**Ten-head peristaltic vial filling machine, benchtop**

**Who needs it and why**
- Small perfume, oil and cosmetics makers fill slim glass vials by hand. It is slow, uneven, and the vials fall over.
- They want a bench machine that one person can load, run and clean.

**What it must do**
- Fill ten vials at a time, each from its own peristaltic pump, with a separate trim for each head.
- Vials: 12 mm outside, 10 mm mouth, 118 mm tall. Taller ones, up to 200 mm, after a simple adjustment by hand.
- Dose 1 to 8 ml of thin liquid, repeatable within 1%.
- At least 80 vials a minute at 5 ml, hand loading included. The next batch is loaded while one fills.
- No drips between vials.

**Where it stands**
- Bench space 1200 mm long and 1050 mm deep; height 1050 mm at any setting.
- Under 55 kg, so that two people can lift it.
- 230 V single phase, 800 W; compressed air at 0.6 MPa is on hand.
- Ventilated room, not a zoned explosive area. Spills of alcohol and oil are normal, and it is wiped down daily.

**Safety**
- Usual machinery and electrical rules, with an emergency stop in easy reach of each working position, including the front.
- At a stop or power cut, the needles leave the vials by themselves. Once up, they stay up if any supply fails.
- Nothing restarts until someone resets it.

**Business**
- 60 machines a year.
- Middle price: above hand fillers, well below pharmacy lines. Cost matters, but so does a clean look.
- The maker is a small machine builder with machining, sheet metal, welding and assembly. It can call on outside firms for castings, mouldings, profiles, printed parts, coatings and electronics.

## Design

### What ten slim vials ask for

A 6 mm needle in a 10 mm mouth has 2 mm of room all round, so locating the vials matters more than force. Eighty vials a minute is one row of ten every 7.5 s, loading included.

The heaviest load is a mishap: a needle lands on something solid and the dip drive pushes until it stalls. I size the head for that.

### Moving the vials, not the needles

One option is a fixed tray under a travelling needle beam. It saves a conveyor, but ten hoses must then follow a long horizontal travel, and loading waits for filling. I choose a flat belt that steps a tray under a fixed row. The rollers are 995 mm apart, so one tray can wait and another leave while a third fills.

The tray holds ten rows of ten, 22 mm apart along the belt and 20 mm across. It is 222 mm wide and runs between guides 223 mm apart, so it floats 0.5 mm a side. Pockets of 12.5 mm let a 118 mm vial lean about 0.5 mm at its rim. That leaves 1 mm across the belt and 1.5 mm along it for stopping error. A fibre sensor beside the needles finds each row.

### Where the cabinet can go

Ten pumps and their electrics need a cabinet of 540 x 380 x 145 mm. Under the conveyor, in place of its 40 mm legs, the cabinet with its lid would raise the machine from 942 to 1050 mm, with nothing left for feet. At the end, even turned sideways, it makes 1080 + 380 = 1460 mm. So it stands behind, on two bearers from the rear rail. Its sloping control panel is at the infeed end, where trays are loaded.

Ten 60 mm pump plates in one row need 600 mm, more than the wall has. Two staggered rows take 411 mm.

### The dip

An electric screw could dip the needles, but a power cut would leave them in the vials. I use a 40 mm air cylinder with a 16 mm through rod and 100 mm of stroke. Its valve dips the needles only while its coil is live; a spring returns the valve and air lifts them.

- Down: (40² − 16²) x π/4 x 0.3 MPa = 317 N. Seal friction takes about as much as the carrier's weight adds.
- Up: the same area at 0.15 MPa gives 158 N, against about 22 N of carrier weight. The low pressure limits the pinch under the carriage.

At 0.5 MPa the dip would push with 528 N, and a jam on an end needle would put 528 x 36 / 4 = 4.8 kN on the nearest M4 in the needle rail. A stainless M4 yields at about 4 kN. At 0.3 MPa it sees 317 x 36 / 4 = 2.9 kN.

A check valve in the valve's supply port holds the lifting air if the supply fails. Two 12 mm rods in ball bushings guide the carrier.

### Head height and the portal

Taller vials need the whole head raised. A clamp on a column would drop the head when loosened. A Tr16 x 3 screw has a lead angle of atan(3 / (π x 14.5)) = 3.8°, below a friction angle of about 6°, so it holds by itself. The range is 123 mm, or 41 turns. At the lower stop, raised needles clear the 118 mm vials by 10 mm.

A single column would carry the head on an arm. Two columns and a bridge carry it between them, and the belt passes through. In the worst jam, 317 N acts at an end needle, 166 mm in front of the lift rods and 90 mm off centre, so 189 mm away:

- each 20 mm lift rod takes 317 x 189 / 2 = 30 N·m, 39 MPa at its tapped end;
- the bridge takes 317 x 300 / 4 = 23.8 N·m, 7 MPa across the nut bore;
- each 12 mm dip rod, with the needle 124 mm from the cylinder's axis, takes at most 317 x 124 / 2 = 20 N·m, 124 MPa at its tapped end, where even an unhardened shaft core yields at over 300 MPa.

### Pumps and belt drive

Each pump squeezes a 4.8 x 8 mm silicone tube to 2.7 mm, against 3.2 mm for its two walls. At an estimated 1.45 ml a turn and 450 rpm, that is 650 ml a minute. The estimated 0.25 N·m at 47 rad/s is 12 W, from a 20 W gearmotor.

Three full trays and the belt weigh about 10.5 kg. With friction of 0.3 that is 31 N at 26 mm, or 0.8 N·m. The stepper gearmotor gives 4 N·m, the coupling carries 9 N·m, and one roller turn a second moves the belt 163 mm/s.

### How sixty a year shapes the pieces

Sixty sets don't pay for moulds or casting dies.

- **Frame:** 6063 slotted profile, sawn, drilled and bolted. A welded frame would need machining afterwards.
- **Bridge, yoke, carriage and mounts:** 6061, milled. In the first three, bores that must line up are cut in one set-up.
- **Roller plugs, journals and guide rods:** turned.
- **Cabinet:** 1.2 mm stainless 304, laser-cut, folded and welded. Pressed-in nuts give thread in thin sheet.
- **Tray:** 5 mm acrylic, laser-cut and cemented. It is annealed before and after cementing, because alcohol crazes stressed acrylic.
- **Curved guide noses:** sintered nylon, without a mould.

Bought: pump heads, motors, cylinder, valves, bearings, lead screw, belt, clamps, sensors, screen, power supply and switchgear.

### Hoses, air and wiring

Delivery hoses arch up beside the bridge with slack for the dip and the head's travel, then drop through check valves to the needles. Suction hoses fall away to the right. The reed switch leads hang in a loop for the head's travel. The front stop's lead runs down its column and under the belt.

Lid, pumps and panel fittings have gaskets, the lid overhangs the vents and mains switch, and the floor has drains. Any of the three stop buttons, or a contact in the air gauge, drops a contactor that feeds pumps, valve and belt drive. Only the reset button closes it again.

### Building and servicing it

Cross members, bed and rollers go onto the rear rail. The belt slides on from the front before the front rail closes the frame. Legs, drive and guides follow, then the portal with its head, the wired cabinet, and last the hoses.

The belt has a lace, so it can be changed without opening the frame. Four screws open a pump for a new tube. With the air supply off, the valve's manual override vents the held air before work on the head.

### Check against the brief

- **Ten heads, separate trim:** met, with ten pumps and ten knobs.
- **Vials to 200 mm:** met for height; the head clears 241 mm. A 200 mm vial can lean over 1 mm at its rim, which leaves under 0.5 mm across the belt. It needs a tray with a higher top deck, and needle entry is to be tested.
- **80 a minute:** missed. A row takes 0.67 s down, 0.46 s filling, 0.67 s up and about 0.3 s to step: 21 s for 100 vials. But one person must empty and load a tray every 75 s. Loading during filling needs a second tray, so the machine comes with two, of which one is drawn. At 0.75 s a vial, emptying included, hands also need a loader that takes a whole row, to be worked out.
- **1 to 8 ml within 1%:** to be tested, and doubtful at 1 ml. The dose is timed without an encoder, and 1% of 1 ml is 0.9 ms at full speed. So the controller slows the pumps for small doses until they last as long as 5 ml, 0.46 s; 1% of 1 ml is then 4.6 ms. If 1 ml still varies, the pumps need encoders.
- **No drips:** to be tested. The line is open below the check valves; if it drips, the needles need small valves in their tips, as these 19 mm ones can't enter a vial.
- **Bench space:** met as modelled, 1080 x 937 mm; the guard and row loader must still fit in 1200 x 1050 mm.
- **Height:** met as modelled, 942 mm with the head fully up; the guard has 108 mm left.
- **Mass:** not shown yet; to be weighed with the guard, row loader and air reservoir. The pieces add up to about 48.2 kg, and the second tray weighs 1.3 kg. About 20 m of hose at 37 g a metre adds 0.7 kg, and wiring and air tubes an estimated 0.6 kg, which makes it 50.8 kg.
- **230 V, 800 W:** the 24 V load peaks at 28.8 A, 690 W, within the 800 W supply. Draw at the socket stays below 800 W only if the supply is over 86% efficient, which is to be tested; otherwise the pumps must start in turn.
- **Electrical rules:** open. The earth bonds and insulation are to be tested, and the stop circuit's performance level is to be worked out.
- **Needles up at a stop or power cut:** met while there is air. If the air fails with them raised, the check valve holds them while the valve's coil is off; leakage is to be tested. If it fails during a dip, they may stay down, so an air reservoir for one lift, with its own vent, has to be worked out.
- **Restart only by reset:** met. The contactor alone would leave a gap: after an air failure, returning air could dip the needles without a reset. So the regulator's gauge, ahead of the check valve, has a contact that drops the contactor below 0.2 MPa; returning air can then only lift them.
- **Emergency stops:** met. One is on the control panel, one behind the rear column and one on the front column, all in series. The front one is 254 − 88 = 166 mm to the side of the needles; without it, a person there would have to reach across the belt. It is 540 − 254 = 286 mm from the outfeed end; at the infeed, the panel's is 452 mm from the belt's centre line.
- **Spills and daily wiping:** to be tested. Silicone tube may swell in some oils, which then need another tube material. A common mains inlet's mouth is closed only by its plug, which can work loose; this one has a sealed plug that locks, and a cap to put on when the plug is out. It has no room for a fuse, so the mains switch has a 6 A breaker.
- **Price:** not costed; parts and hours are to be added up before release.

Two more weak spots. The needles come down with up to 317 N and nothing keeps a hand out, so the machinery rules are missed. An interlocked guard must enclose needles, carriage and the piston rod's upper end, whose sleeve comes down on the cylinder, and drop the contactor when opened. Its tray openings let a hand in, so how to secure them has to be worked out. And in a jam on an end needle, the M6 under a dip rod sees up to 20 / 0.006 = 3.3 kN, which is to be tested.

The model that follows doesn't have these three yet, and each holds up its release:

- **For safety:** needle guard.
- **For 80 a minute:** row loader.
- **For air failure in a dip:** air reservoir.

All three must fit in the 4.2 kg left below 55 kg.

design.py (build123d, millimetres) builds the pieces and their assembly, and ends with product, the parts list, where each made piece names the folder of its shop programs. Its other words: bodies: what moves as one, the first standing still; joins: how the copies of a body hold; joints: a tree, each at 0 in the pose drawn; stops: copies that meet at the end of a range; couples: gears, screws, belts and cables; cables: drawn only; order: each copy with the way it comes from, and how far; show: about six seconds of the product at work; carries: the load of its use; yearly: how many are made in a year; spec: the ratings, loads, sizes and flows of such a product; drives: what moves each axis; tools: tool points with their payload; unit: two parts of one bought reducer or screw. Part 1 of 5:

FILE: design.py
"""Benchtop ten-head peristaltic vial filler: belt conveyor, needle portal, pump cabinet and tray."""

import math
from collections import namedtuple
from functools import cache

from build123d import *


PX, NX, PY, NY, UP, DOWN = (1, 0, 0), (-1, 0, 0), (0, 1, 0), (0, -1, 0), (0, 0, 1), (0, 0, -1)
BOTH = (-1, 1)
FRONT, REAR = BOTH
STANDING, HANGING = (Align.CENTER, Align.CENTER, Align.MIN), (Align.CENTER, Align.CENTER, Align.MAX)

# ---------------------------------------------------------------- conveyor
LENGTH, WIDTH = 1080, 350
RAIL_W, RAIL_H, PROFILE_R, PROFILE_WALL = 30, 60, 2, 2.2
SLOT_W, SLOT_ROOM, SLOT_SHOULDER, SLOT_D, CORE_D = 8.2, 16, 5.1, 9, 6.8  # slot 8, cores for M8
SLOT_OFF = RAIL_H / 4
VOID_NECK, CORNER_VOID, CORNER_IN, CORE_TAP = 9.4, 3.8, 3.6, 22
CAP_T = 8
RAIL_L = LENGTH - 2 * CAP_T
LEG_W, LEG_H, LEG_X = 25, 40, (-343, 372)
RAIL_Z, RAIL_TOP = LEG_H + RAIL_H / 2, LEG_H + RAIL_H
OUTSIDE, RAIL_Y, INSIDE = WIDTH / 2, (WIDTH - RAIL_W) / 2, WIDTH / 2 - RAIL_W
BAR_X, BAR_L, BAR_CAP_T = (-445, 462), 400, 3
BEARER_X, BEARER_L, REAR_LEG_Y = (-310, 120), 465, 615
ROLLER_D, ROLLER_WALL, BELT_W, BELT_T = 50, 3, 280, 2
CROWN, CROWN_L = 0.3, 60  # the rollers fall away toward their ends, so that the belt tracks
DRIVE_X, IDLER_X = -485, 510
BELT_TOP = RAIL_Z + ROLLER_D / 2 + BELT_T
CROSS_T, CROSS_H, CROSS_PITCH = 8, 45, 295
CROSS_X = [-430 + k * CROSS_PITCH for k in range(4)]
BED_T, BED_W, BED_LIP, BED_SCREW_Y, BED_SCREW_DROP = 1.2, 284, 18, 100, 11
BED_TOP = BELT_TOP - BELT_T
BED_L = CROSS_X[-1] - CROSS_X[0] + CROSS_T + 2 * BED_T
PLUG_SEAT, PLUG_L, PLUG_PRESS, PLUG_BORE = 44.5, 32, 0.08, 26
PLUG_RELIEF, PLUG_RELIEF_L = 0.2, 12  # the tube doesn't squeeze a plug over its bearing
SHAFT_D, SHAFT_FLATS, SHAFT_END_L, SHAFT_TIP_D, SHAFT_TIP_L, SHAFT_FLOAT = 18, 9, 23, 8, 3.5, 0.4
TAKE_UP = (-15, 12)  # the belt runs at 0.2% of stretch, 450 N a bearing; the slot gives that to one that is 0.5% too long and has settled
STUB_D, STUB_T, STUB_HOLE, STUB_PILOT, STUB_PILOT_L = 44, 4, 9, 8.9, 2  # the pilot takes the belt's pull
NECK_D, NECK_HOLE, NECK_SHOULDER, FLAT_L, FLAT_DEEP = 18, 20, 14, 12, 0.5
JOURNAL_HOLLOW, JOURNAL_HOLLOW_L = 32, 20
MOUNT_W, MOUNT_H, MOUNT_T, MOUNT_SCREW_X, MOUNT_ROOM = 90, 74, 60, 36, 32
DOWEL_D, DOWEL_L, DOWEL_SEAT, DOWEL_X, DOWEL_PRESS, DOWEL_PLAY = 6, 16, 10, 24, 0.02, 0.05  # they square the roller, and take the belt's pull
NEMA_SIDE, NEMA_PILOT, NEMA_HOLES = 57, 38.1, 47.14  # NEMA 23 flange
GEAR_FLANGE_T, GEAR_L, STEPPER_L, GEAR_SHAFT_D, GEAR_SHAFT_L = 8, 50, 76, 12, 25
COUPLING_D, COUPLING_HUB_L, SPIDER_ROOM, SPIDER_T, SPIDER_ARM = 25, 11, 12, 10, 6  # jaw coupling GS 12
SHAFT_GAP = SPIDER_ROOM + 1  # each shaft ends 0.5 inside its hub
COUPLING_Y = OUTSIDE + MOUNT_T - GEAR_SHAFT_L - SHAFT_GAP / 2
JOURNAL_END, COUPLING_SCREW = COUPLING_Y - SHAFT_GAP / 2, (SPIDER_ROOM + COUPLING_HUB_L) / 2
COVER_X, COVER_TOP, COVER_T, COVER_SCREW_X, COVER_SCREW_Z = (-540, -422), 118, 2, 30, 108
BEARINGS = {"6002": (15, 32, 9), "6000": (10, 26, 8), "6901": (12, 24, 6), "686": (6, 13, 5)}
RING_PRESS, SHAFT_PRESS, RING_SLIDE = 0.02, 0.01, 0.02  # N7 seats in aluminium, m5 on shafts; a roller bearing's standing ring slides
WASHER_D, WASHER_T = 17, 3  # DIN 7349 M6, wide enough to reach the webs of a profile

# ---------------------------------------------------------------- portal and head
COLUMN_X, COLUMN_W, COLUMN_T, COLUMN_L = 254, 100, 50, 395
COLUMN_Y, COLUMN_SLOT = (WIDTH - COLUMN_T) / 2, COLUMN_W / 4
FOOT_L, FOOT_T, FOOT_SCREW_X = 140, 12, 60
BRIDGE_T, WAIST_W, WAIST_L, WAIST_R = 25, 60, 90, 10
BRIDGE_Z = RAIL_TOP + FOOT_T + COLUMN_L
BRIDGE_TOP = BRIDGE_Z + BRIDGE_T
BRIDGE_TAP_Y = (-150, -135)
BUSH_FLANGE, BUSH_FLANGE_T, BUSH_ROOT, BUSH_TIP, BUSH_H = 58, 9, 32, 28, 45
BUSH_SEAT, BUSH_PRESS, BUSH_PLAY = 28, 0.08, 0.25  # pressing in takes a third of the play
CLIP_D, CLIP_T, CLIP_GROOVE_D, CLIP_GROOVE_W, CLIP_PLAY, CLIP_LAND = 33, 1.5, 26.6, 1.6, 0.2, 3.3  # a DIN 471 ring under the bridge keeps each bush in
CLIP_Z = -BRIDGE_T - CLIP_PLAY - CLIP_T
LIFT_ROD_D, LIFT_ROD_Y, ROD_SEAT = 20, 62, 3
YOKE_W, YOKE_L, YOKE_T, YOKE_Z, YOKE_R = 33, 160, 20, 697, 9
LEAD_D, LEAD, LEAD_ROOT, LEAD_FLANK, LEAD_END, LEAD_TAP = 16, 3, 12.5, 15, 380, 14  # Tr16 x 3
NUT_D, NUT_FLANGE, NUT_FLANGE_T, NUT_CIRCLE = 28, 48, 10, 38
COLLAR_D, COLLAR_T, COLLAR_SCREW_L, COLLAR_FLAT_L = 28, 12, 8, 7  # DIN 705 A, the head's lower stop
WHEEL_D, WHEEL_Z, WHEEL_RIM, WHEEL_H, HANDLE_R, HANDLE_L, WHEEL_SCREW_H = 95, 717.5, 18, 37, 36, 49, 7
WHEEL_HUB = 31
LEAD_TOP = WHEEL_Z + WHEEL_HUB
CARRIAGE_X, CARRIAGE_W, CARRIAGE_T, CARRIAGE_Z, CARRIAGE_R = (148, 280), 200, 12, 364, 6
CARRIAGE_TOP = CARRIAGE_Z + CARRIAGE_T
LIFT_ROD_L = YOKE_Z - CARRIAGE_TOP + 2 * ROD_SEAT
CYLINDER_X, BORE, STROKE, PISTON_ROD_D = 173, 40, 100, 16
CYLINDER_CAP_D, CYLINDER_CAP_FLATS, CYLINDER_CAP_L, BARREL_D, BARREL_L, NOSE_D, NOSE_L = 48, 45, 27, 44, 138, 30, 15  # nose M30 x 2
PORT_D, PORT_H, SPIGOT_L = 9.7, 14, 8  # G1/8 ports, and the spigots that the barrel is rolled onto
BARREL_Z = CARRIAGE_TOP + CYLINDER_CAP_L
SLEEVE_Z, SLEEVE_L, STROKE_NUT_L, JAM_NUT_T, BUMPER_T = 690, 103, 20, 6, 4
HEIGHT = SLEEVE_Z + SLEEVE_L + STROKE_NUT_L + JAM_NUT_T + 2
DIP_ROD_D, DIP_ROD_Y, DIP_ROD_L, DIP_ROD_SEAT = 12, 72, 222, 2
BUSHING_D, BUSHING_L, BUSHING_FLANGE, BUSHING_FLANGE_T, BUSHING_CIRCLE = 21, 57, 42, 6, 32  # LMF12L
DIP_X, DIP_W, DIP_T, DIP_Z = (124, 186), 220, 8, 348
DIP_TOP, ROD_STUD = DIP_Z + DIP_T, 24
NEEDLE_RAIL_W, NEEDLE_RAIL_H, NEEDLE_RAIL_SCREW_Y = 22, 12, 103
NEEDLE_SLOT, NEEDLE_LIP, NEEDLE_ROOM, NEEDLE_ROOM_H, NEEDLE_CORE, NEEDLE_CORE_X = 4.4, 2, 7.4, 5.5, 4, 7
NEEDLE_RAIL_X = DIP_X[0] - NEEDLE_RAIL_W / 2
HOLDER_X, HOLDER_W, HOLDER_H, HOLDER_Z = (74, 131), 12, 14, DIP_Z + NEEDLE_RAIL_H
HEADS, NEEDLE_PITCH, NEEDLE_X, NEEDLE_D, NEEDLE_BORE, NEEDLE_L, NEEDLE_TIP = 10, 20, 88, 6, 4, 163, 232
NEEDLE_Y = [(k - (HEADS - 1) / 2) * NEEDLE_PITCH for k in range(HEADS)]
VALVE_Z, VALVE_SCREWS, REGULATOR_Z, REGULATOR_SCREWS = 345, 20, 305, 12
VALVE_T, VALVE_W, VALVE_PORT_D, VALVE_PORT_L, VALVE_PORT_OFF = 22, 35, 13.2, 8, 9  # G1/4 ports
AIR_CHECK_L, LIFT_OUTLET = 22, (22, 0, 15)
AIR_TUBE_D, AIR_TIE_D, AIR_WAY = 6, 2, ((173, 45, 570), (171, 55, 612), (170, 85, 668), (195, 115, 678), (225, 132, 627), (293, 196, 530))  # the two air tubes arch side by side over the bridge
STATION_Z, STATION_W, STATION_T, STATION_UP, STATION_FOOT = 441, 60, 64, (10, 62), 3  # a stop on each column

# ---------------------------------------------------------------- tray, guides and sensor
TRAY_L, TRAY_W, TRAY_H, TRAY_T, ROWS, ROW_PITCH, POCKET_D, LOW_DECK = 232, 222, 85, 5, 10, 22, 12.5, 18
TRAY_X = NEEDLE_X - (ROWS - 1) / 2 * ROW_PITCH
POCKET_MOUTH, GUIDE_DECK = 18, TRAY_H - 3 * TRAY_T  # the upper two decks guide a vial over 15, into a countersunk pocket
VIAL_D, VIAL_L, VIALS = 12, 118, 5
VIAL_TOP, VIAL_CLEAR = BELT_TOP + TRAY_T + VIAL_L, 10  # at the head's lower stop, the raised needles and the dipped piston rod clear the rims by this
HEAD_RANGE = [VIAL_TOP + VIAL_CLEAR - min(NEEDLE_TIP, DIP_TOP - ROD_STUD - STROKE), BRIDGE_Z - NUT_FLANGE_T - CARRIAGE_TOP]
COLLAR_Z = BRIDGE_TOP - HEAD_RANGE[0]
POST_D, POST_WALL, POST_OFF, POST_X = 12, 2, 15, (-384, 410)
POST_Y = OUTSIDE + POST_OFF
POST_L, POST_Z = 236, 43
EAR_X, EAR_R, EAR_SEAT, CLAMP_SCREW_Y, CLAMP_W = 19, 15, 5, 28, 20
ROD_OFF, WING_X, CROSS_CLAMP_W, CROSS_CLAMP_H = 14, (-12, 26), 22, 20
WING_L, WING_NUT_W, WING_NUT_T, WING_NUT_SEAT = 25, 8, 4.7, 4  # each wing screw draws on an M5 nut in a pocket
GUIDE_X, GUIDE_H, GUIDE_T, GUIDE_BACK = (-418, 540), 19, 9, 123
GUIDE_L = GUIDE_X[1] - GUIDE_X[0]
GUIDE_LIP, GUIDE_ROOM, GUIDE_ROOM_T = 2, 13, 5
RELIEF_X, RELIEF_L, RELIEF_DEEP = COLUMN_X - sum(GUIDE_X) / 2, COLUMN_W + 16, 3  # the back of each guide is cut away where it passes the column
GUIDE_Z = {FRONT: 139, REAR: 147}
GUIDE_ROD_L = {FRONT: 162, REAR: 200}
STUD_L, ROD_FLAT_L, ROD_FLAT_DEEP, ROD_FLAT_OFF = 6.5, 7, 1.5, 10
STRIP_T, STRIP_FACE, STRIP_BARB, STRIP_HOOK = 1.5, 2.5, 0.7, 1.2
STRIP_BEAD = 0.3  # a bead on each leg grips the guide, and is drawn into it
STRIP_BEVEL, STRIP_BEVEL_ANGLE = 0.7, 30  # on the end that the tray meets
LEAD_IN_L, LEAD_IN_FLARE, TONGUE_L, TONGUE_SCREW = 52, 14, 30, 15
SENSOR_POST_X, SENSOR_Z, SENSOR_BLOCK_X, SENSOR_BLOCK_W, PROBE_D, PROBE_Y = 75, 202, (57, 104), 14, 5, (-256, -127)
AMPLIFIER_X, AMPLIFIER_L, AMPLIFIER_T, AMPLIFIER_SCREW_X = -284, 78, 13, 13

# ---------------------------------------------------------------- cabinet
CABINET_X, CABINET_Y, CABINET_Z, KNEE_Z, SLOPE = (-355, 185), (260, 640), (115, 260), 178, 45
SHELL_T, FLANGE_W = 1.2, 18
RIDGE_X = CABINET_X[0] + (CABINET_Z[1] - KNEE_Z) / math.tan(math.radians(SLOPE))
FLOOR_Z = CABINET_Z[0] + SHELL_T
WALL_FLANGE_X = (RIDGE_X + FLANGE_W + 0.2, CABINET_X[1] - FLANGE_W - 0.2)
LID_SCREW_X, LID_SCREW_Y, LID_SCREW_IN, LID_IN = (-232, -48, 136), (385, 515), 10, 2
EAVE, LID_LIP = 12, 12  # the lid sheds drips clear of the mains switch, the vents and the fan
GASKET_T, GASKET_SET, PUMP_GASKET_T, PUMP_GASKET_SET = 3, 2, 1, 0.8  # free and squeezed
FOAM_T, FOAM_SET, SEAL_T, SEAL_SET = 1.5, 1, 1, 0.8  # foam under the clipped screen and switch, rubber at each knob and button and at the inlet
BOOT_WALL, BOOT_STRETCH, BOOT_GRIP, BOOT_ROOM, BOOT_NECK, TAB_L = 1.8, 1.4, 9, 26, 11, 8  # boots cover the mains terminals
LID_Z = CABINET_Z[1] + GASKET_SET
DRAIN_D, DRAINS = 6, [(x, y) for x in (-260, -85, 170) for y in (270, 630)]
SPACER_D, SPACER_Y = 25, (300, 575)
PANEL = Plane(((CABINET_X[0] + RIDGE_X) / 2, 0, (KNEE_Z + CABINET_Z[1]) / 2), x_dir=PY, z_dir=(-math.sin(math.radians(SLOPE)), 0, math.cos(math.radians(SLOPE))))
SCREEN_Y, SCREEN_CUT, SCREEN_BEZEL = 350, (119, 77), (130, 86, 4)  # 4.3 inch panel
KNOB_Y, KNOB_PITCH, KNOB_ROWS, STOP_Y, STOP_ROW, RESET_ROW, STOP_HOLE = 500, 29, (-28, 10), 452, 26, -26, 22.3
INLET, INLET_CUT, INLET_SCREW_X, INLET_DEEP, INLET_TABS = (-285, 147), (28, 31), 18, 24, ((-7, 2), (0, 6), (7, 2))  # live, earth, neutral
HOSE_CLAMP, HOSE_POST_Z = (-285, 197), 168
HOSE_POST_L, HOSE_ROD_X, HOSE_ROD_Z = 305, -338, 331  # the top of the post, and the rod that the hoses lean on
SWITCH, SWITCH_CUT, SWITCH_BEZEL, SWITCH_DEEP = (-252, 222), (22, 30), (27, 35, 2), 20  # in the rear wall, under the eave, at the corner by the controls
CUT_PLAY = 0.6  # of a body in its cut-out
GLAND_Y, GLAND_Z, GLAND_D = {-1: (400, 440), 1: (345, 370, 395, 420, 445, 470)}, 147, 12
FAN, FAN_SIDE, FAN_HOLES, VENT_W, VENT_PITCH = (555, 195), 60, 50, 4, 8
VENTS, VENT_L, VENT_X, VENT_Z = 16, 60, -120, 205
SUPPLY, SUPPLY_SIZE, SUPPLY_HOLES = (-130, 560), (215, 115, 50), (150, 50)
CONTACTOR, CONTACTOR_SIZE, CONTACTOR_HOLES = (40, 575), (45, 85, 101), (35, 74)
DRIVER, DRIVER_SIZE, DRIVER_HOLES = (85, 480), (118, 75, 34), 112
EARTH, LID_BOND, LID_STUD, FRAME_BOND = (-290, 370), (-290, 470), (-215, 590), (-245, 285)
LUG_T, LOCK_WASHER_T, FRAME_WASHER_T = 0.8, 0.5, 0.7
BOARD, BOARD_SIZE, BOARD_R, BOARD_T, STANDOFF_L = (-110, 430), (220, 110), 3, 1.6, 10
BOARD_HOLES = [(x, y) for x in (-105, 0, 105) for y in (-50, 50)]
BOARD_Z = CABINET_Z[0] + STANDOFF_L
CHANNEL_X = [-90 + 18 * (k + (k >= HEADS // 2)) for k in range(HEADS)]
CHANNEL_Y, SIGNAL_Y, PLUG_PITCH = -48, 49, 2.5
SOCKETS = {"drives": (-2, -28), "logic": (-103, -1), "stepper power": (103, -12), "valve down": (103, 11), "fan": (-103, 32), "front stop": (103, 32), "air gauge": (90, 32),
           "panel stop": (-103, 15), "portal stop": (-90, 15), "reset": (-90, 32), "contactor": (-88, SIGNAL_Y),
           "screen": (-70, SIGNAL_Y), "knobs": (-28, SIGNAL_Y), "stepper": (18, SIGNAL_Y), "fibre": (42, SIGNAL_Y), "upper reed": (62, SIGNAL_Y), "lower reed": (82, SIGNAL_Y)}

# ---------------------------------------------------------------- pumps
PUMP_PITCH, PUMP_X, PUMP_Y, PUMP_Z = 78, -225, CABINET_Y[0] - PUMP_GASKET_SET, (151, 218)
PUMP_AT = [(PUMP_X + k * PUMP_PITCH / 2, PUMP_Z[k % 2]) for k in range(HEADS)]
PLATE_L, PLATE_W, PLATE_T, PLATE_R, PLATE_SCREWS = 60, 50, 5, 4, (26, 19)
PUMP_SCREW_OFF, PUMP_BOSS_D, PUMP_MOTOR_D, PUMP_MOTOR_L, PUMP_MOTOR_CIRCLE, PUMP_MOTOR_HOLE = 18.5, 7.4, 36, 84, 28, 40
TRACK_R, PUMP_WALL, PUMP_HALF, DRAFT = 20.5, 2.5, 15.5, 1
HUB_D, HUB_H, HUB_HOLE, HUB_RELIEF, HUB_ROOM, RIB_T = 17, 4, 7, 9.5, 17.8, 1.5
PORT_X, PORT_W, PORT_TOP, PORT_BEND, TUBE_TOP = 5.5, 27, 30, 20, 41
TUBE_D, TUBE_BORE, PORT_GRIP, SQUEEZE = 8, 4.8, 7.6, 2.7  # size 25 pump tube, shut to 85% of its two walls
SPIGOT_BORE, SHANK_D, SHANK_L, CREST_D, BARB_TIP, BARB_L = 3.5, 5.2, 5.5, 6.2, 4.4, 10  # the barbs for that hose
JOINER_D, JOINER_T, TIE_W, TIE_T, TIE_GRIP = 10.5, 2, 2.5, 1, 7.6  # a tie draws the hose onto the shank, behind the crest
PUMP_ROLLER_D, PUMP_ROLLER_L, PIN_D = 11, 13.6, 4
ROLLER_R = TRACK_R - SQUEEZE - PUMP_ROLLER_D / 2
ROLLER_ANGLES = (90, 210, 330)
DISC_D, DISC_T, DISC_IN, DISC_HUB, DISC_SLOTS, PUMP_SHAFT_D, PUMP_SHAFT_FLAT = 34, 3, 7, 11, 9, 6, 2.5
END_PLAY, PUMP_SHAFT_L = 0.25, 38
PUMP_MID, PUMP_FLOOR = PLATE_T + PUMP_HALF, PUMP_HALF - PUMP_WALL

# ---------------------------------------------------------------- holes
PITCH = {3: 0.5, 4: 0.7, 5: 0.8, 6: 1, 8: 1.25, 30: 2}
TAP_DRILL = {3: 2.5, 4: 3.3, 5: 4.2, 6: 5, 8: 6.8, 30: 28}
CLEARANCE = {3: 3.4, 4: 4.5, 5: 5.5, 6: 6.6, 8: 9}
HEAD_SEAT = {4: 8, 5: 9.5, 6: 11, 8: 14}
POINT = math.tan(math.radians(31))
Holes = namedtuple("Holes", "places way d depth thread blind sink seat seat_d ream", defaults=(0, False, 0, 0, 0, False))


def plain(d, places, way, depth):
    return Holes(places, way, d, depth)


def reamed(d, places, way, depth, blind=False):
    """Dowel holes; a blind one has a lead-in, and is drilled 1 deeper."""
    return Holes(places, way, d, depth, blind=blind, sink=(round(d) + 0.8) * blind, ream=True)


def pilot(h):
    """The diameter and depth that a hole is drilled to."""
    return (round(h.d) - 0.2, h.depth + 1) if h.ream else (h.d, h.depth + 3 * PITCH.get(h.thread, 0))


def clearance(m, places, way, depth, sunk=False, seat=0):
    """Holes for screws to pass; countersunk for ISO 10642, or counterbored so deep."""
    return Holes(places, way, CLEARANCE[m], depth, sink=2.24 * m * sunk, seat=seat, seat_d=HEAD_SEAT[m] if seat else 0)


def tapped(m, places, way, depth, blind=False):
    """Tapped holes; a blind one is drilled three pitches deeper."""
    return Holes(places, way, TAP_DRILL[m], depth, thread=m, blind=blind)


def facing(point, way, along=None):
    """A place whose z axis points that way."""
    return Plane(point, x_dir=along or (PY if abs(way[0]) == 1 else PX), z_dir=way).location


def turned(*steps):
    """The half section of a round piece, as (diameter, z) corners."""
    with BuildSketch(Plane.XZ) as section:
        with BuildLine():
            Polyline([(d / 2, z) for d, z in steps], close=True)
        make_face()
    return section.sketch


def hole_tool(h):
    d = h.thread or h.d
    mouth = [(h.sink, 0), (d, (h.sink - d) / 2)] if h.sink else [(h.seat_d, 0), (h.seat_d, h.seat), (d, h.seat)] if h.seat else [(d, 0)]
    core, drilled = pilot(h)
    floor = [(core, h.depth), (core, drilled), (0, drilled + core / 2 * POINT)] if h.blind else [(0, h.depth)]
    with BuildPart() as tool:
        revolve(turned((0, 0), *mouth, (d, h.depth), *floor), Axis.Z)
    return tool.part


def drill(*groups):
    """Cuts these holes in the piece that is being built."""
    for h in groups:
        tool = hole_tool(h)
        with Locations([facing(p, h.way) for p in h.places]):
            add(tool, mode=Mode.SUBTRACT)


def block(x, y, z, mode=Mode.ADD):
    """Adds or cuts a box between these pairs of faces."""
    with Locations((sum(x) / 2, sum(y) / 2, sum(z) / 2)):
        Box(abs(x[1] - x[0]), abs(y[1] - y[0]), abs(z[1] - z[0]), mode=mode)


def peg(d, length, at=(0, 0, 0), way=UP, mode=Mode.ADD):
    """Adds or cuts a cylinder that starts at a point."""
    with Locations(facing(at, way)):
        Cylinder(d / 2, length, align=STANDING, mode=mode)


def hexagon(flats, z0, z1, mode=Mode.ADD):
    with BuildSketch(Plane.XY.offset(z0)) as outline:
        RegularPolygon(flats / 2, 6, major_radius=False)
    extrude(outline.sketch, z1 - z0, mode=mode)


def on_circle(d, z, centre=(0, 0), angles=(45, 135, 225, 315)):
    return [(centre[0] + d / 2 * math.cos(math.radians(a)), centre[1] + d / 2 * math.sin(math.radians(a)), z) for a in angles]


def corners(a, b):
    return [(i * a, j * b) for i in BOTH for j in BOTH]


def mirrored(half):
    """A whole outline from its right half."""
    return half + [(-u, v) for u, v in reversed(half)]


def folded(corner_points, t, plane):
    """The section of a bent sheet: the points are its outer corners, counter-clockwise; inner radius t."""
    points = [Vector(p) for p in corner_points]
    inward = [Vector(UP).cross(b - a).normalized() for a, b in zip(points, points[1:])]
    sides = [(points[0], points[0] + inward[0] * t)]
    for corner, a, b in zip(points[1:], inward, inward[1:]):
        centre = corner + (a + b) * 2 * t / (1 + a.dot(b))
        sides += [(centre - way * 2 * t, centre - way * t) for way in (a, (a + b).normalized(), b)]
    sides.append((points[-1], points[-1] + inward[-1] * t))
    with BuildSketch(plane) as section:
        with BuildLine():
            for skin in zip(*sides):
                for k in range(0, len(skin), 3):
                    Line(*skin[k:k + 2])
                for k in range(1, len(skin) - 1, 3):
                    ThreePointArc(*skin[k:k + 3])
            Line(*sides[0])
            Line(*sides[-1])
        make_face()
    return section.sketch


# ================================================================ conveyor
def slot_places(w, h):
    """The six slots of a profile w wide and h high: each points its y axis into the metal."""
    return [Location((0, -h / 2), 0), Location((0, h / 2), 180)] + [Location((s * w / 2, k * h / 4), s * 90) for s in BOTH for k in BOTH]


SLOT = mirrored([(SLOT_W / 2, -1), (SLOT_W / 2, PROFILE_WALL), (SLOT_ROOM / 2, PROFILE_WALL), (SLOT_ROOM / 2, SLOT_SHOULDER), (SLOT_W / 2, SLOT_D)])


@cache
def rail_section():
    skin, neck = RAIL_W / 2 - PROFILE_WALL, VOID_NECK / 2
    with BuildSketch() as section:
        RectangleRounded(RAIL_W, RAIL_H, PROFILE_R)
        with Locations(slot_places(RAIL_W, RAIL_H)):
            Polygon(*SLOT, align=None, mode=Mode.SUBTRACT)
        with GridLocations(1, 2 * SLOT_OFF, 1, 2):
            Circle(CORE_D / 2, mode=Mode.SUBTRACT)
        with Locations(corners(RAIL_W / 2 - CORNER_IN, RAIL_H / 2 - CORNER_IN)):
            Circle(CORNER_VOID / 2, mode=Mode.SUBTRACT)
        Polygon(*mirrored([(neck, -SLOT_D), (SLOT_D, -neck), (skin, -neck), (skin, neck), (SLOT_D, neck), (neck, SLOT_D)]), align=None, mode=Mode.SUBTRACT)
    return section.sketch


def rail_holes(side):
    """Holes from the inner face: for the cross members' screws, the stub axle's pilot, the bearers' key, the motor mount's dowels and the journal"""
    inner, way = -side * RAIL_W / 2, (0, side, 0)
    holes = [clearance(4, [(x, inner + side * SLOT_D, k * SLOT_OFF) for x in CROSS_X for k in BOTH], way, RAIL_W - 2 * SLOT_D)]
    if side == REAR:
        holes.append(plain(6, [(x + k * SLOT_OFF, inner + SLOT_D, SLOT_OFF) for x in BEARER_X for k in BOTH], way, RAIL_W - 2 * SLOT_D))
        holes.append(reamed(DOWEL_D + DOWEL_PLAY, [(DRIVE_X + s * DOWEL_X, inner, 0) for s in BOTH], way, RAIL_W))
    return holes + [plain(NECK_HOLE, [(DRIVE_X, inner, 0)], way, RAIL_W) if side == REAR else plain(STUB_HOLE, [(DRIVE_X, inner, 0)], way, PROFILE_WALL)]


RAIL_END_HOLES = [tapped(8, [(s * RAIL_L / 2, 0, k * SLOT_OFF) for k in BOTH], (-s, 0, 0), CORE_TAP) for s in BOTH]
TAKE_UP_W = SHAFT_FLATS + 0.2


def make_rail(side):
    with BuildPart() as rail:
        extrude(Plane.YZ * rail_section(), RAIL_L / 2, both=True)
        with BuildSketch(Plane.XZ.offset(side * (RAIL_W / 2 - PROFILE_WALL / 2))):  # take-up slot for the idler shaft
            with Locations((IDLER_X + sum(TAKE_UP) / 2, 0)):
                SlotCenterToCenter(TAKE_UP[1] - TAKE_UP[0], TAKE_UP_W)
        extrude(amount=PROFILE_WALL, both=True, mode=Mode.SUBTRACT)
        drill(*rail_holes(side), *RAIL_END_HOLES)
    return rail.part


def make_front_rail():
    return make_rail(FRONT)


def make_rear_rail():
    return make_rail(REAR)


CAP_SEAT = 5
CAP_HOLES = [clearance(8, [(k * SLOT_OFF, 0, CAP_T) for k in BOTH], DOWN, CAP_T, sunk=True), clearance(5, [(0, 0, CAP_T)], DOWN, CAP_T, seat=CAP_SEAT)]


def make_end_cap():
    with BuildPart() as cap:
        with BuildSketch():
            RectangleRounded(RAIL_H, RAIL_W, PROFILE_R)
        extrude(amount=CAP_T)
        drill(*CAP_HOLES)
    return cap.part


CROSS_Z = BED_TOP - BED_T - CROSS_H / 2
CROSS_HOLES = [tapped(4, [(0, s * INSIDE, RAIL_Z + k * SLOT_OFF - CROSS_Z) for k in BOTH], (0, -s, 0), 11, blind=True) for s in BOTH]
CROSS_HOLES.append(tapped(4, [(CROSS_T / 2, s * BED_SCREW_Y, BED_TOP - BED_SCREW_DROP - CROSS_Z) for s in BOTH], NX, CROSS_T))


def make_cross_member():
    with BuildPart() as bar:
        with BuildSketch(Plane.XZ):
            RectangleRounded(CROSS_T, CROSS_H, PROFILE_R)
        extrude(amount=INSIDE, both=True)
        drill(*CROSS_HOLES)
    return bar.part


def make_bed():
    with BuildPart() as bed:
        extrude(folded([(BED_L / 2, -BED_LIP), (BED_L / 2, 0), (-BED_L / 2, 0), (-BED_L / 2, -BED_LIP)], BED_T, Plane.XZ), BED_W / 2, both=True)
        drill(*[plain(5, [(s * BED_L / 2, k * BED_SCREW_Y, -BED_SCREW_DROP) for k in BOTH], (-s, 0, 0), BED_T) for s in BOTH])
    return bed.part


REAR_LEG_H = RAIL_TOP - RAIL_W
LEG_SEAT = {LEG_H: 22, REAR_LEG_H: 27}


def leg_holes(height):
    return [clearance(6, [(0, 0, 0)], UP, height, seat=LEG_SEAT[height])]


def make_leg(height=LEG_H):
    with BuildPart() as leg:
        with BuildSketch():
            RectangleRounded(LEG_W, RAIL_W, 1)
        extrude(amount=height)
        drill(*leg_holes(height))
    return leg.part


def make_rear_leg():
    return make_leg(REAR_LEG_H)


LYING = Plane(origin=(0, 0, 0), x_dir=UP, z_dir=PY)
BAR_HOLES = [clearance(6, [(0, s * RAIL_Y, RAIL_W / 2) for s in BOTH], DOWN, RAIL_W)]
BEARER_HOLES = [clearance(6, [(0, y - OUTSIDE, RAIL_W / 2) for y in SPACER_Y], DOWN, RAIL_W), tapped(8, [(k * SLOT_OFF, 0, 0) for k in BOTH], PY, CORE_TAP)]


def make_foot_bar():
    with BuildPart() as bar:
        extrude(LYING * rail_section(), BAR_L / 2, both=True)
        drill(*BAR_HOLES)
    return bar.part


def make_bearer():
    with BuildPart() as bearer:
        extrude(LYING * rail_section(), BEARER_L, dir=PY)
        drill(*BEARER_HOLES)
    return bearer.part


def make_profile_cap():
    with BuildPart() as cap:
        with BuildSketch():
            RectangleRounded(RAIL_H, RAIL_W, PROFILE_R)
        extrude(amount=BAR_CAP_T)
        peg(CORE_D + 0.04, 8, (-SLOT_OFF, 0, 0), DOWN)  # a peg grips one core and a blade keys the other
        block((SLOT_OFF - 0.8, SLOT_OFF + 0.8), (-3.2, 3.2), (-8, 0))
    return cap.part


def make_roller_tube():
    bore, half = ROLLER_D - 2 * ROLLER_WALL, BELT_W / 2
    end = [(bore, half - PLUG_L), (PLUG_SEAT, half - PLUG_L), (PLUG_SEAT, half - 0.5), (PLUG_SEAT + 1, half), (ROLLER_D - 2 * CROWN, half), (ROLLER_D, half - CROWN_L)]
    with BuildPart() as tube:
        revolve(turned(*end, *[(d, -z) for d, z in reversed(end)]), Axis.Z)
    return tube.part


PLUG_D = PLUG_SEAT + PLUG_PRESS


def ring_seat(bearing):
    """The bore and depth that hold a bearing's outer ring."""
    _, d, wide = BEARINGS[bearing]
    return d - RING_PRESS, wide


def shaft_seat(bearing):
    return BEARINGS[bearing][0] + SHAFT_PRESS


PLUG_OUTSIDE = [(PLUG_SEAT - PLUG_RELIEF, PLUG_L), (PLUG_SEAT - PLUG_RELIEF, PLUG_L - PLUG_RELIEF_L + 1), (PLUG_D, PLUG_L - PLUG_RELIEF_L)]


def make_bearing_plug():
    seat, wide = ring_seat("6002")
    with BuildPart() as plug:
        revolve(turned((PLUG_BORE, 0), (PLUG_D - 1, 0), (PLUG_D, 0.5), *reversed(PLUG_OUTSIDE), (seat + 1, PLUG_L), (seat, PLUG_L - 0.5), (seat, PLUG_L - wide), (PLUG_BORE, PLUG_L - wide)), Axis.Z)
    return plug.part


AXLE_D, BEARING_Y = BEARINGS["6002"][0] - RING_SLIDE, BELT_W / 2 - BEARINGS["6002"][2]
IDLER_HOLES = [tapped(5, [(AXLE_D / 2, 0, s * RAIL_Y) for s in BOTH], NX, AXLE_D)]
SHAFT_SHOULDER, SHAFT_SEAT_END, SHAFT_END = BEARING_Y - SHAFT_FLOAT / 2, INSIDE - 0.3, INSIDE + SHAFT_END_L
IDLER_END = [(SHAFT_TIP_D, SHAFT_END), (AXLE_D, SHAFT_END - SHAFT_TIP_L), (AXLE_D, SHAFT_SHOULDER), (SHAFT_D, SHAFT_SHOULDER)]


def make_idler_shaft():
    """Its flats slide in the take-up slots, and leave the whole diameter against the belt's pull."""
    with BuildPart() as shaft:
        revolve(turned((0, SHAFT_END), *IDLER_END, *[(d, -z) for d, z in reversed(IDLER_END)], (0, -SHAFT_END)), Axis.Z)
        for side, end in corners(1, 1):
            block((-SHAFT_D, SHAFT_D), (side * SHAFT_FLATS / 2, side * SHAFT_D), (end * SHAFT_SEAT_END, end * SHAFT_END), Mode.SUBTRACT)
        drill(*IDLER_HOLES)
    return shaft.part


STUB_HOLES = [clearance(4, [(k * SLOT_OFF, 0, STUB_T) for k in BOTH], DOWN, STUB_T, sunk=True)]
STUB_SHOULDER, STUB_L = INSIDE - BELT_W / 2 - SHAFT_FLOAT, INSIDE - BEARING_Y + 6
STUB_OUTSIDE = [(AXLE_D - 4, STUB_L), (AXLE_D, STUB_L - 4), (AXLE_D, STUB_SHOULDER), (SHAFT_D, STUB_SHOULDER), (SHAFT_D, STUB_T), (STUB_D, STUB_T)]


def make_stub_axle():
    """Its long nose finds the bearing as the front rail goes on."""
    with BuildPart() as stub:
        revolve(turned((0, STUB_L), *STUB_OUTSIDE, (STUB_D, 0), (STUB_PILOT, 0), (STUB_PILOT, -STUB_PILOT_L), (0, -STUB_PILOT_L)), Axis.Z)
        drill(*STUB_HOLES)
    return stub.part


JOURNAL_Y = BELT_W / 2 - PLUG_L
NECK_END, JOURNAL_L = OUTSIDE - JOURNAL_Y, JOURNAL_END - JOURNAL_Y
JOURNAL_D, JOURNAL_SEAT_END = BEARINGS["6000"][0] - RING_SLIDE, NECK_END + BEARINGS["6000"][2]
JOURNAL_TIP = [(JOURNAL_D - 1, JOURNAL_L), (JOURNAL_D, JOURNAL_L - 0.5), (JOURNAL_D, JOURNAL_SEAT_END + 1), (shaft_seat("6000"), JOURNAL_SEAT_END), (shaft_seat("6000"), NECK_END)]
JOURNAL_NECK = [(NECK_SHOULDER, NECK_END), (NECK_D, NECK_END - 4), (NECK_D, PLUG_L + 2), (NECK_D + 4, PLUG_L), (PLUG_D, PLUG_L)]


def make_drive_journal():
    seat = BEARINGS["6000"][0]
    with BuildPart() as journal:
        revolve(turned((0, JOURNAL_L), *JOURNAL_TIP, *JOURNAL_NECK, (PLUG_D, 0.5), (PLUG_D - 1, 0), (JOURNAL_HOLLOW, 0), (JOURNAL_HOLLOW, JOURNAL_HOLLOW_L), (0, JOURNAL_HOLLOW_L)), Axis.Z)
        block((seat / 2 - FLAT_DEEP, seat), (-seat, seat), (JOURNAL_L - FLAT_L, JOURNAL_L), Mode.SUBTRACT)
    return journal.part


def make_belt():
    with BuildPart() as belt:  # its lace, whose pin is drawn to change the belt, is left undrawn
        with BuildSketch(Plane.XZ):
            SlotCenterToCenter(IDLER_X - DRIVE_X, ROLLER_D + 2 * BELT_T)
            SlotCenterToCenter(IDLER_X - DRIVE_X, ROLLER_D, mode=Mode.SUBTRACT)
        extrude(amount=BELT_W / 2, both=True)
    return belt.part


MOUNT_Y = (-RAIL_H / 2, MOUNT_H - RAIL_H / 2)
MOUNT_SEAT, MOUNT_LAND, MOUNT_LAND_D, PILOT_DEEP = MOUNT_T - 18, 2, 22, 3
MOUNT_HOLES = [clearance(6, [(x, y, MOUNT_T) for x, y in corners(MOUNT_SCREW_X, SLOT_OFF)], DOWN, MOUNT_T, seat=MOUNT_SEAT),
               tapped(4, [(x, y, MOUNT_T) for x, y in corners(NEMA_HOLES / 2, NEMA_HOLES / 2)], DOWN, 10, blind=True),
               tapped(4, [(s * COVER_SCREW_X, COVER_SCREW_Z - RAIL_Z, 0) for s in BOTH], UP, 9, blind=True),
               plain(6, [(0, MOUNT_Y[1], COUPLING_Y - OUTSIDE + s * COUPLING_SCREW) for s in BOTH], NY, MOUNT_Y[1] - MOUNT_ROOM / 2 + 1),
               reamed(DOWEL_D - DOWEL_PRESS, [(s * DOWEL_X, 0, 0) for s in BOTH], UP, DOWEL_SEAT, blind=True)]
MOUNT_BEARING = (BEARINGS["6000"][1] + RING_SLIDE / 2, BEARINGS["6000"][2] + 0.1)  # the outer ring slides in, and the rail shuts it in


def make_motor_mount():
    seat, wide = MOUNT_BEARING
    with BuildPart() as mount:
        block((-MOUNT_W / 2, MOUNT_W / 2), MOUNT_Y, (0, MOUNT_T))
        revolve(turned((0, 0), (seat + 1, 0), (seat, 0.5), (seat, wide), (MOUNT_LAND_D, wide), (MOUNT_LAND_D, wide + MOUNT_LAND), (MOUNT_ROOM, wide + MOUNT_LAND), (MOUNT_ROOM, MOUNT_T - PILOT_DEEP),
                       (NEMA_PILOT + 0.1, MOUNT_T - PILOT_DEEP), (NEMA_PILOT + 0.1, MOUNT_T), (0, MOUNT_T)), Axis.Z, mode=Mode.SUBTRACT)
        drill(*MOUNT_HOLES)
    return mount.part


def make_drive_cover():
    """Built about the roller's axis, on the rail's outer face."""
    (left, right), top, gap = [x - DRIVE_X for x in COVER_X], COVER_TOP - RAIL_Z, 2 * COVER_T
    with BuildPart() as cover:
        extrude(folded([(right, -RAIL_H / 2), (right, top), (left, top), (left, -RAIL_H / 2)], COVER_T, Plane.XZ.offset(-gap)), MOUNT_T - gap, dir=PY)
        extrude(folded([(gap + 1, top), (-COVER_T, top), (-COVER_T, RAIL_H / 2 + 1)], COVER_T, Plane.YZ.offset(left + 2 * gap)), right - left - 4 * gap, dir=PX)
        drill(clearance(4, [(s * COVER_SCREW_X, -COVER_T, COVER_SCREW_Z - RAIL_Z) for s in BOTH], PY, COVER_T))
    return cover.part


def make_belt_motor():
    with BuildPart() as motor:
        with BuildSketch():
            RectangleRounded(NEMA_SIDE, NEMA_SIDE, 4)
        extrude(amount=-GEAR_FLANGE_T)
        peg(NEMA_PILOT, 2)
        peg(54, GEAR_L, way=DOWN)
        with BuildSketch(Plane.XY.offset(-GEAR_L)):
            Rectangle(NEMA_SIDE, NEMA_SIDE)
            with GridLocations(NEMA_SIDE, NEMA_SIDE, 2, 2):
                RectangleRounded(19, 19, 4, mode=Mode.SUBTRACT)
        extrude(amount=-STEPPER_L)
        peg(GEAR_SHAFT_D + 0.1, 22, (0, 0, 2), DOWN, Mode.SUBTRACT)
        drill(clearance(4, [(x, y, 0) for x, y in corners(NEMA_HOLES / 2, NEMA_HOLES / 2)], DOWN, GEAR_FLANGE_T))
    return motor.part


def make_belt_motor_shaft():
    with BuildPart() as shaft:
        peg(GEAR_SHAFT_D, GEAR_SHAFT_L + 19.9, (0, 0, -19.9))
        block((GEAR_SHAFT_D / 2 - FLAT_DEEP, GEAR_SHAFT_D), (-6, 6), (GEAR_SHAFT_L - FLAT_L, GEAR_SHAFT_L), Mode.SUBTRACT)
    return shaft.part


HUB_BORES = {FRONT: BEARINGS["6000"][0], REAR: GEAR_SHAFT_D}


def make_coupling_hub(side):
    """Built about the middle of the spider; its two jaws lie between the other hub's."""
    with BuildPart() as hub:
        with BuildSketch(Plane.XY.offset(side * SPIDER_ROOM / 2)):
            Circle(COUPLING_D / 2)
        extrude(amount=side * COUPLING_HUB_L)
        with BuildSketch(Plane.XY.offset(side * SPIDER_ROOM / 2)):
            with PolarLocations((COUPLING_D + SPIDER_ARM) / math.sqrt(2), 2, side * 45, rotate=False):
                Rectangle(COUPLING_D, COUPLING_D)
            Circle(COUPLING_D / 2, mode=Mode.INTERSECT)
        extrude(amount=-side * (SPIDER_ROOM + SPIDER_T) / 2)
        Cylinder(HUB_BORES[side] / 2, SPIDER_ROOM + 2 * COUPLING_HUB_L, mode=Mode.SUBTRACT)
        drill(tapped(4, [(COUPLING_D / 2, 0, side * COUPLING_SCREW)], NX, COUPLING_D / 2))
    return hub.part


def make_coupling_spider():
    """Four arms; a pip on each keeps the hubs apart."""
    with BuildPart() as spider:
        with BuildSketch():
            Rectangle(COUPLING_D, SPIDER_ARM)
            Rectangle(SPIDER_ARM, COUPLING_D)
            Circle(COUPLING_D / 2 - 0.25, mode=Mode.INTERSECT)
        extrude(amount=SPIDER_T / 2, both=True)
        with PolarLocations((COUPLING_D - SPIDER_ARM) / 2, 4):
            Cylinder(SPIDER_ARM / 4, SPIDER_ROOM)
    return spider.part


# ================================================================ portal and head
FOOT_SEAT = 7
FOOT_HOLES = [clearance(6, [(s * FOOT_SCREW_X, COLUMN_Y - RAIL_Y, FOOT_T) for s in BOTH], DOWN, FOOT_T, seat=FOOT_SEAT),
              clearance(8, [(s * COLUMN_SLOT, 0, 0) for s in BOTH], UP, FOOT_T, sunk=True)]


def make_column_foot():
    with BuildPart() as foot:
        Box(FOOT_L, COLUMN_T, FOOT_T, align=STANDING)
        drill(*FOOT_HOLES)
    return foot.part


@cache
def column_section():
    wall = PROFILE_WALL
    housing = mirrored([(SLOT_ROOM / 2 + wall, 0), (SLOT_ROOM / 2 + wall, SLOT_SHOULDER + 1), (SLOT_W / 2 + 1, SLOT_D + wall)])
    with BuildSketch() as section:
        RectangleRounded(COLUMN_T, COLUMN_W, PROFILE_R)
        Rectangle(COLUMN_T - 2 * wall, COLUMN_W - 2 * wall, mode=Mode.SUBTRACT)
        Rectangle(wall, COLUMN_W)
        with GridLocations(1, 2 * COLUMN_SLOT, 1, 2):
            Rectangle(COLUMN_T, wall)
            Circle(6.5)
            Circle(CORE_D / 2, mode=Mode.SUBTRACT)
        with Locations(slot_places(COLUMN_T, COLUMN_W)):
            Polygon(*housing, align=None)
            Polygon(*SLOT, align=None, mode=Mode.SUBTRACT)
    return Rot(0, 0, 90) * section.sketch


COLUMN_HOLES = [tapped(8, [(s * COLUMN_SLOT, 0, z) for s in BOTH], way, CORE_TAP) for z, way in ((0, UP), (COLUMN_L, DOWN))]


def make_column():
    with BuildPart() as column:
        extrude(column_section(), COLUMN_L, dir=UP)
        drill(*COLUMN_HOLES)
    return column.part


BRIDGE_SEAT = 9
BRIDGE_HOLES = [clearance(8, [(x, y, BRIDGE_T) for x, y in corners(COLUMN_SLOT, COLUMN_Y)], DOWN, BRIDGE_T, seat=BRIDGE_SEAT),
                tapped(5, on_circle(NUT_CIRCLE, 0), UP, 13, blind=True),
                tapped(4, [(-COLUMN_W / 2, y, BRIDGE_T / 2) for y in BRIDGE_TAP_Y], PX, 8, blind=True)]
BRIDGE_BORES = [(BUSH_SEAT, -LIFT_ROD_Y), (NUT_D + 0.2, 0), (BUSH_SEAT, LIFT_ROD_Y)]


@cache
def bridge_outline():
    with BuildSketch() as outline:
        Rectangle(COLUMN_W, WIDTH)
        with GridLocations(WAIST_W + COLUMN_W, 1, 2, 1):
            RectangleRounded(COLUMN_W, WAIST_L, WAIST_R, mode=Mode.SUBTRACT)
    return outline.sketch


def make_bridge():
    with BuildPart() as bridge:
        extrude(bridge_outline(), BRIDGE_T)
        drill(*BRIDGE_HOLES, *[Holes([(0, y, BRIDGE_T)], DOWN, d, BRIDGE_T, sink=d + 1) for d, y in BRIDGE_BORES])
    return bridge.part


BUSH_SPIGOT, BUSH_BORE, BUSH_END = BUSH_SEAT + BUSH_PRESS, LIFT_ROD_D + BUSH_PLAY, CLIP_Z - CLIP_LAND


def make_lift_bush():
    with BuildPart() as bush:
        revolve(turned((BUSH_BORE, BUSH_END), (BUSH_SPIGOT - 1, BUSH_END), (BUSH_SPIGOT, BUSH_END + 0.5), (BUSH_SPIGOT, 0), (BUSH_FLANGE, 0), (BUSH_FLANGE, BUSH_FLANGE_T),
                       (BUSH_ROOT, BUSH_FLANGE_T), (BUSH_TIP, BUSH_H), (BUSH_BORE + 1, BUSH_H), (BUSH_BORE, BUSH_H - 0.5)), Axis.Z)
        revolve(turned((CLIP_GROOVE_D, CLIP_Z), (CLIP_D, CLIP_Z), (CLIP_D, CLIP_Z + CLIP_GROOVE_W), (CLIP_GROOVE_D, CLIP_Z + CLIP_GROOVE_W)), Axis.Z, mode=Mode.SUBTRACT)
    return bush.part


def make_bush_circlip():
    with BuildPart() as clip:
        with BuildSketch():
            Circle(CLIP_D / 2)
            with Locations((CLIP_D / 2, 0)):
                RectangleRounded(5.5, 12, 2)
                Rectangle(8, 2, mode=Mode.SUBTRACT)
                with GridLocations(1, 7, 1, 2):
                    Circle(1, mode=Mode.SUBTRACT)
            Circle(CLIP_GROOVE_D / 2, mode=Mode.SUBTRACT)
        extrude(amount=CLIP_T)
    return clip.part


def rod_section(d, length):
    return turned((0, 0), (d - 1, 0), (d, 0.5), (d, length - 0.5), (d - 1, length), (0, length))


LIFT_ROD_HOLES = [tapped(8, [(0, 0, z)], way, 21, blind=True) for z, way in ((0, UP), (LIFT_ROD_L, DOWN))]
DIP_ROD_HOLES = [tapped(6, [(0, 0, 0)], UP, 16, blind=True)]


def make_lift_rod():
    with BuildPart() as rod:
        revolve(rod_section(LIFT_ROD_D, LIFT_ROD_L), Axis.Z)
        drill(*LIFT_ROD_HOLES)
    return rod.part


def make_dip_rod():
    with BuildPart() as rod:
        revolve(rod_section(DIP_ROD_D, DIP_ROD_L), Axis.Z)
        drill(*DIP_ROD_HOLES)
    return rod.part


SEAT_PLAY = 0.05
YOKE_HOLES = [clearance(8, [(0, s * LIFT_ROD_Y, YOKE_T) for s in BOTH], DOWN, YOKE_T, sunk=True), plain(19, [(0, 0, YOKE_T)], DOWN, YOKE_T)]

YOKE_SEATS = [(*ring_seat("6901"), 0)] + [(LIFT_ROD_D + SEAT_PLAY, ROD_SEAT, s * LIFT_ROD_Y) for s in BOTH]


@cache
def yoke_outline():
    with BuildSketch() as outline:
        RectangleRounded(YOKE_W, YOKE_L, YOKE_R)
    return outline.sketch


def make_yoke():
    with BuildPart() as yoke:
        extrude(yoke_outline(), YOKE_T)
        drill(*YOKE_HOLES, *[Holes([(0, y, 0)], UP, d, deep, sink=d + 0.8) for d, deep, y in YOKE_SEATS])
    return yoke.part


def lead_groove():
    """One right-hand turn of the trapezoidal thread's groove."""
    flank = [(d / 2, LEAD / 4 + (d - LEAD_D + LEAD / 2) / 2 * math.tan(math.radians(LEAD_FLANK))) for d in (LEAD_ROOT, LEAD_D + 1)]
    with BuildPart() as groove:
        with BuildLine() as path:
            Helix(LEAD, LEAD, LEAD_D / 2)
        with BuildSketch(Plane.XZ):
            Polygon(*[(r, -z) for r, z in flank], *reversed(flank), align=None)
        sweep(path=path.wire(), is_frenet=True)
    return groove.part


def make_lead_screw():
    (d, _, wide), seat = BEARINGS["6901"], shaft_seat("6901")
    groove = lead_groove()
    with BuildPart() as screw_rod:
        revolve(turned((0, LEAD_END - YOKE_Z), (LEAD_D - 3, LEAD_END - YOKE_Z), (LEAD_D, LEAD_END - YOKE_Z + 1.5), (LEAD_D, 0), (seat, 0), (seat, wide), (d, wide + 1), (d, LEAD_TOP - YOKE_Z - 0.5), (d - 1, LEAD_TOP - YOKE_Z), (0, LEAD_TOP - YOKE_Z)), Axis.Z)
        with Locations([Location((0, 0, z), 135) for z in range(LEAD_END - YOKE_Z - LEAD, -3 * LEAD, LEAD)]):
            add(groove, mode=Mode.SUBTRACT)
        block((-d, d), (d / 2 - FLAT_DEEP, d), (YOKE_T + 2, YOKE_T + 2 + FLAT_L), Mode.SUBTRACT)
        block((COLLAR_D / 2 - COLLAR_SCREW_L, d), (-d, d), [COLLAR_Z - YOKE_Z + (COLLAR_T + s * COLLAR_FLAT_L) / 2 for s in BOTH], Mode.SUBTRACT)  # a seat for the collar's screw
        drill(tapped(6, [(0, 0, LEAD_TOP - YOKE_Z)], DOWN, LEAD_TAP, blind=True))
    return screw_rod.part


def make_stop_collar():
    with BuildPart() as collar:
        add(make_tube(COLLAR_D, LEAD_D + 0.04, COLLAR_T))
        chamfer(collar.edges().filter_by(GeomType.CIRCLE), 0.5)
        drill(tapped(6, [(COLLAR_D / 2, 0, COLLAR_T / 2)], NX, COLLAR_D / 2))
    return collar.part


def make_lead_nut():  # its thread is drawn plain
    with BuildPart() as nut_body:
        revolve(turned((LEAD_D, -NUT_FLANGE_T), (NUT_FLANGE, -NUT_FLANGE_T), (NUT_FLANGE, 0), (NUT_D, 0), (NUT_D, BRIDGE_T), (LEAD_D, BRIDGE_T)), Axis.Z)
        drill(Holes(on_circle(NUT_CIRCLE, -NUT_FLANGE_T), UP, CLEARANCE[5], NUT_FLANGE_T, seat=5, seat_d=9))
    return nut_body.part


def make_handwheel():
    rim, bore = WHEEL_H - WHEEL_RIM, BEARINGS["6901"][0]
    with BuildPart() as wheel:
        revolve(turned((bore, 0), (26, 0), (26, 10), (38, rim + 7), (WHEEL_D - 16, rim + 7), (WHEEL_D - 12, rim), (WHEEL_D, rim), (WHEEL_D, WHEEL_H), (50, WHEEL_H), (44, WHEEL_HUB), (bore, WHEEL_HUB)), Axis.Z)
        fillet([e for e in wheel.edges().filter_by(GeomType.CIRCLE) if abs(e.radius - WHEEL_D / 2) < 0.01], 2)
        for turn in (45, 135):
            with BuildSketch(Plane.XZ.rotated((0, 0, turn))):
                for s in BOTH:
                    Polygon((s * 12, 3), (s * 38, rim + 7), (s * 12, rim + 7), align=None)
            extrude(amount=2, both=True)
        drill(tapped(5, [(0, 13, WHEEL_SCREW_H)], NY, 13), tapped(6, [(0, -HANDLE_R, WHEEL_H)], DOWN, 10))
    return wheel.part


def make_handle():
    with BuildPart() as handle:  # the grip turns on its pin; they are drawn as one solid
        revolve(turned((0, -8), (6, -8), (6, 0), (16, 0), (20, 18), (22, HANDLE_L - 1), (20, HANDLE_L), (0, HANDLE_L)), Axis.Z)
    return handle.part


CARRIAGE_ROD_X = COLUMN_X - CYLINDER_X
CARRIAGE_HOLES = [clearance(8, [(CARRIAGE_ROD_X, s * LIFT_ROD_Y, 0) for s in BOTH], UP, CARRIAGE_T, sunk=True),
                  tapped(4, [p for s in BOTH for p in on_circle(BUSHING_CIRCLE, CARRIAGE_T, (0, s * DIP_ROD_Y))], DOWN, CARRIAGE_T),
                  tapped(NOSE_D, [(0, 0, CARRIAGE_T)], DOWN, CARRIAGE_T)]
CARRIAGE_SEATS = [(LIFT_ROD_D + SEAT_PLAY, ROD_SEAT, (CARRIAGE_ROD_X, s * LIFT_ROD_Y)) for s in BOTH]


@cache
def carriage_outline():
    with BuildSketch() as outline:
        with Locations((sum(CARRIAGE_X) / 2 - CYLINDER_X, 0)):
            RectangleRounded(CARRIAGE_X[1] - CARRIAGE_X[0], CARRIAGE_W, CARRIAGE_R)
    return outline.sketch


def make_carriage():
    """Built about the cylinder's axis."""
    with BuildPart() as plate:
        extrude(carriage_outline(), CARRIAGE_T)
        chamfer(plate.faces().sort_by(Axis.Z)[-1].edges(), 0.8)
        drill(*CARRIAGE_HOLES, *[Holes([(*at, CARRIAGE_T)], DOWN, d, deep, sink=d + 0.8) for d, deep, at in CARRIAGE_SEATS])
        drill(Holes([(0, s * DIP_ROD_Y, 0) for s in BOTH], UP, BUSHING_D + SEAT_PLAY, CARRIAGE_T, sink=BUSHING_D + SEAT_PLAY + 0.8))
    return plate.part


def make_cylinder_cap():
    """The nose points down; the port looks toward +y."""
    rod = PISTON_ROD_D + 0.1
    with BuildPart() as cap:
        revolve(turned((rod, -NOSE_L), (NOSE_D, -NOSE_L), (NOSE_D, 0), (CYLINDER_CAP_D, 0), (CYLINDER_CAP_D, CYLINDER_CAP_L), (BORE, CYLINDER_CAP_L), (BORE, CYLINDER_CAP_L + SPIGOT_L),
                       (22, CYLINDER_CAP_L + SPIGOT_L), (22, PORT_H - 4), (rod, PORT_H - 4)), Axis.Z)
        for s in BOTH:
            block((-20, 20), (s * 21, s * 30), (0, CYLINDER_CAP_L), Mode.SUBTRACT)
            block((s * CYLINDER_CAP_FLATS / 2, s * 30), (-20, 20), (0, CYLINDER_CAP_L), Mode.SUBTRACT)
        peg(PORT_D, 8, (0, 21, PORT_H), NY, Mode.SUBTRACT)
        peg(4, 21, (0, 21, PORT_H), NY, Mode.SUBTRACT)
    return cap.part


def make_barrel():
    with BuildPart() as barrel:
        revolve(turned((BORE, 0), (BARREL_D, 0), (BARREL_D, BARREL_L), (BORE, BARREL_L)), Axis.Z)
    return barrel.part


ROD_SHOULDER, ROD_END, SLEEVE_BORE_L = SLEEVE_Z + 20 - DIP_TOP, HEIGHT - DIP_TOP, 70


def make_piston_rod():
    """Built from the shoulder that bears on the dip plate; both ends are M12 x 1.25."""
    under, top = BARREL_Z + SPIGOT_L + STROKE - DIP_TOP, BARREL_Z + BARREL_L - SPIGOT_L - DIP_TOP
    with BuildPart() as rod:
        revolve(turned((0, -ROD_STUD), (12, -ROD_STUD), (12, 0), (PISTON_ROD_D, 0), (PISTON_ROD_D, under), (BORE - 0.1, under), (BORE - 0.1, top),
                       (PISTON_ROD_D, top), (PISTON_ROD_D, ROD_SHOULDER), (12, ROD_SHOULDER), (12, ROD_END), (0, ROD_END)), Axis.Z)
    return rod.part


def make_stroke_sleeve():
    with BuildPart() as sleeve:
        revolve(turned((17, 0), (26, 0), (29, 2), (25, SLEEVE_L), (12, SLEEVE_L), (12, SLEEVE_BORE_L), (17, SLEEVE_BORE_L)), Axis.Z)
    return sleeve.part


def make_stroke_bumper():
    return make_tube(NOSE_D, PISTON_ROD_D + 0.1, BUMPER_T)


def make_stroke_nut():
    with BuildPart() as lock:
        hexagon(19, 0, STROKE_NUT_L)
        peg(12, STROKE_NUT_L, mode=Mode.SUBTRACT)
    return lock.part


def make_throttle():
    with BuildPart() as elbow:
        peg(PORT_D, 6, way=DOWN)
        hexagon(12, 0, 4)
        peg(13, 14, (0, 0, 4))
        peg(8, 9, (0, 0, 18))
        peg(11, 20, (0, 0, 11), PX)
        peg(6, 14, (20, 0, 11), NX, Mode.SUBTRACT)
        peg(4, 17, (0, 0, -6), UP, Mode.SUBTRACT)
        peg(4, 8, (0, 0, 11), PX, Mode.SUBTRACT)
    return elbow.part


REED_CLIP_D = BARREL_D + 1
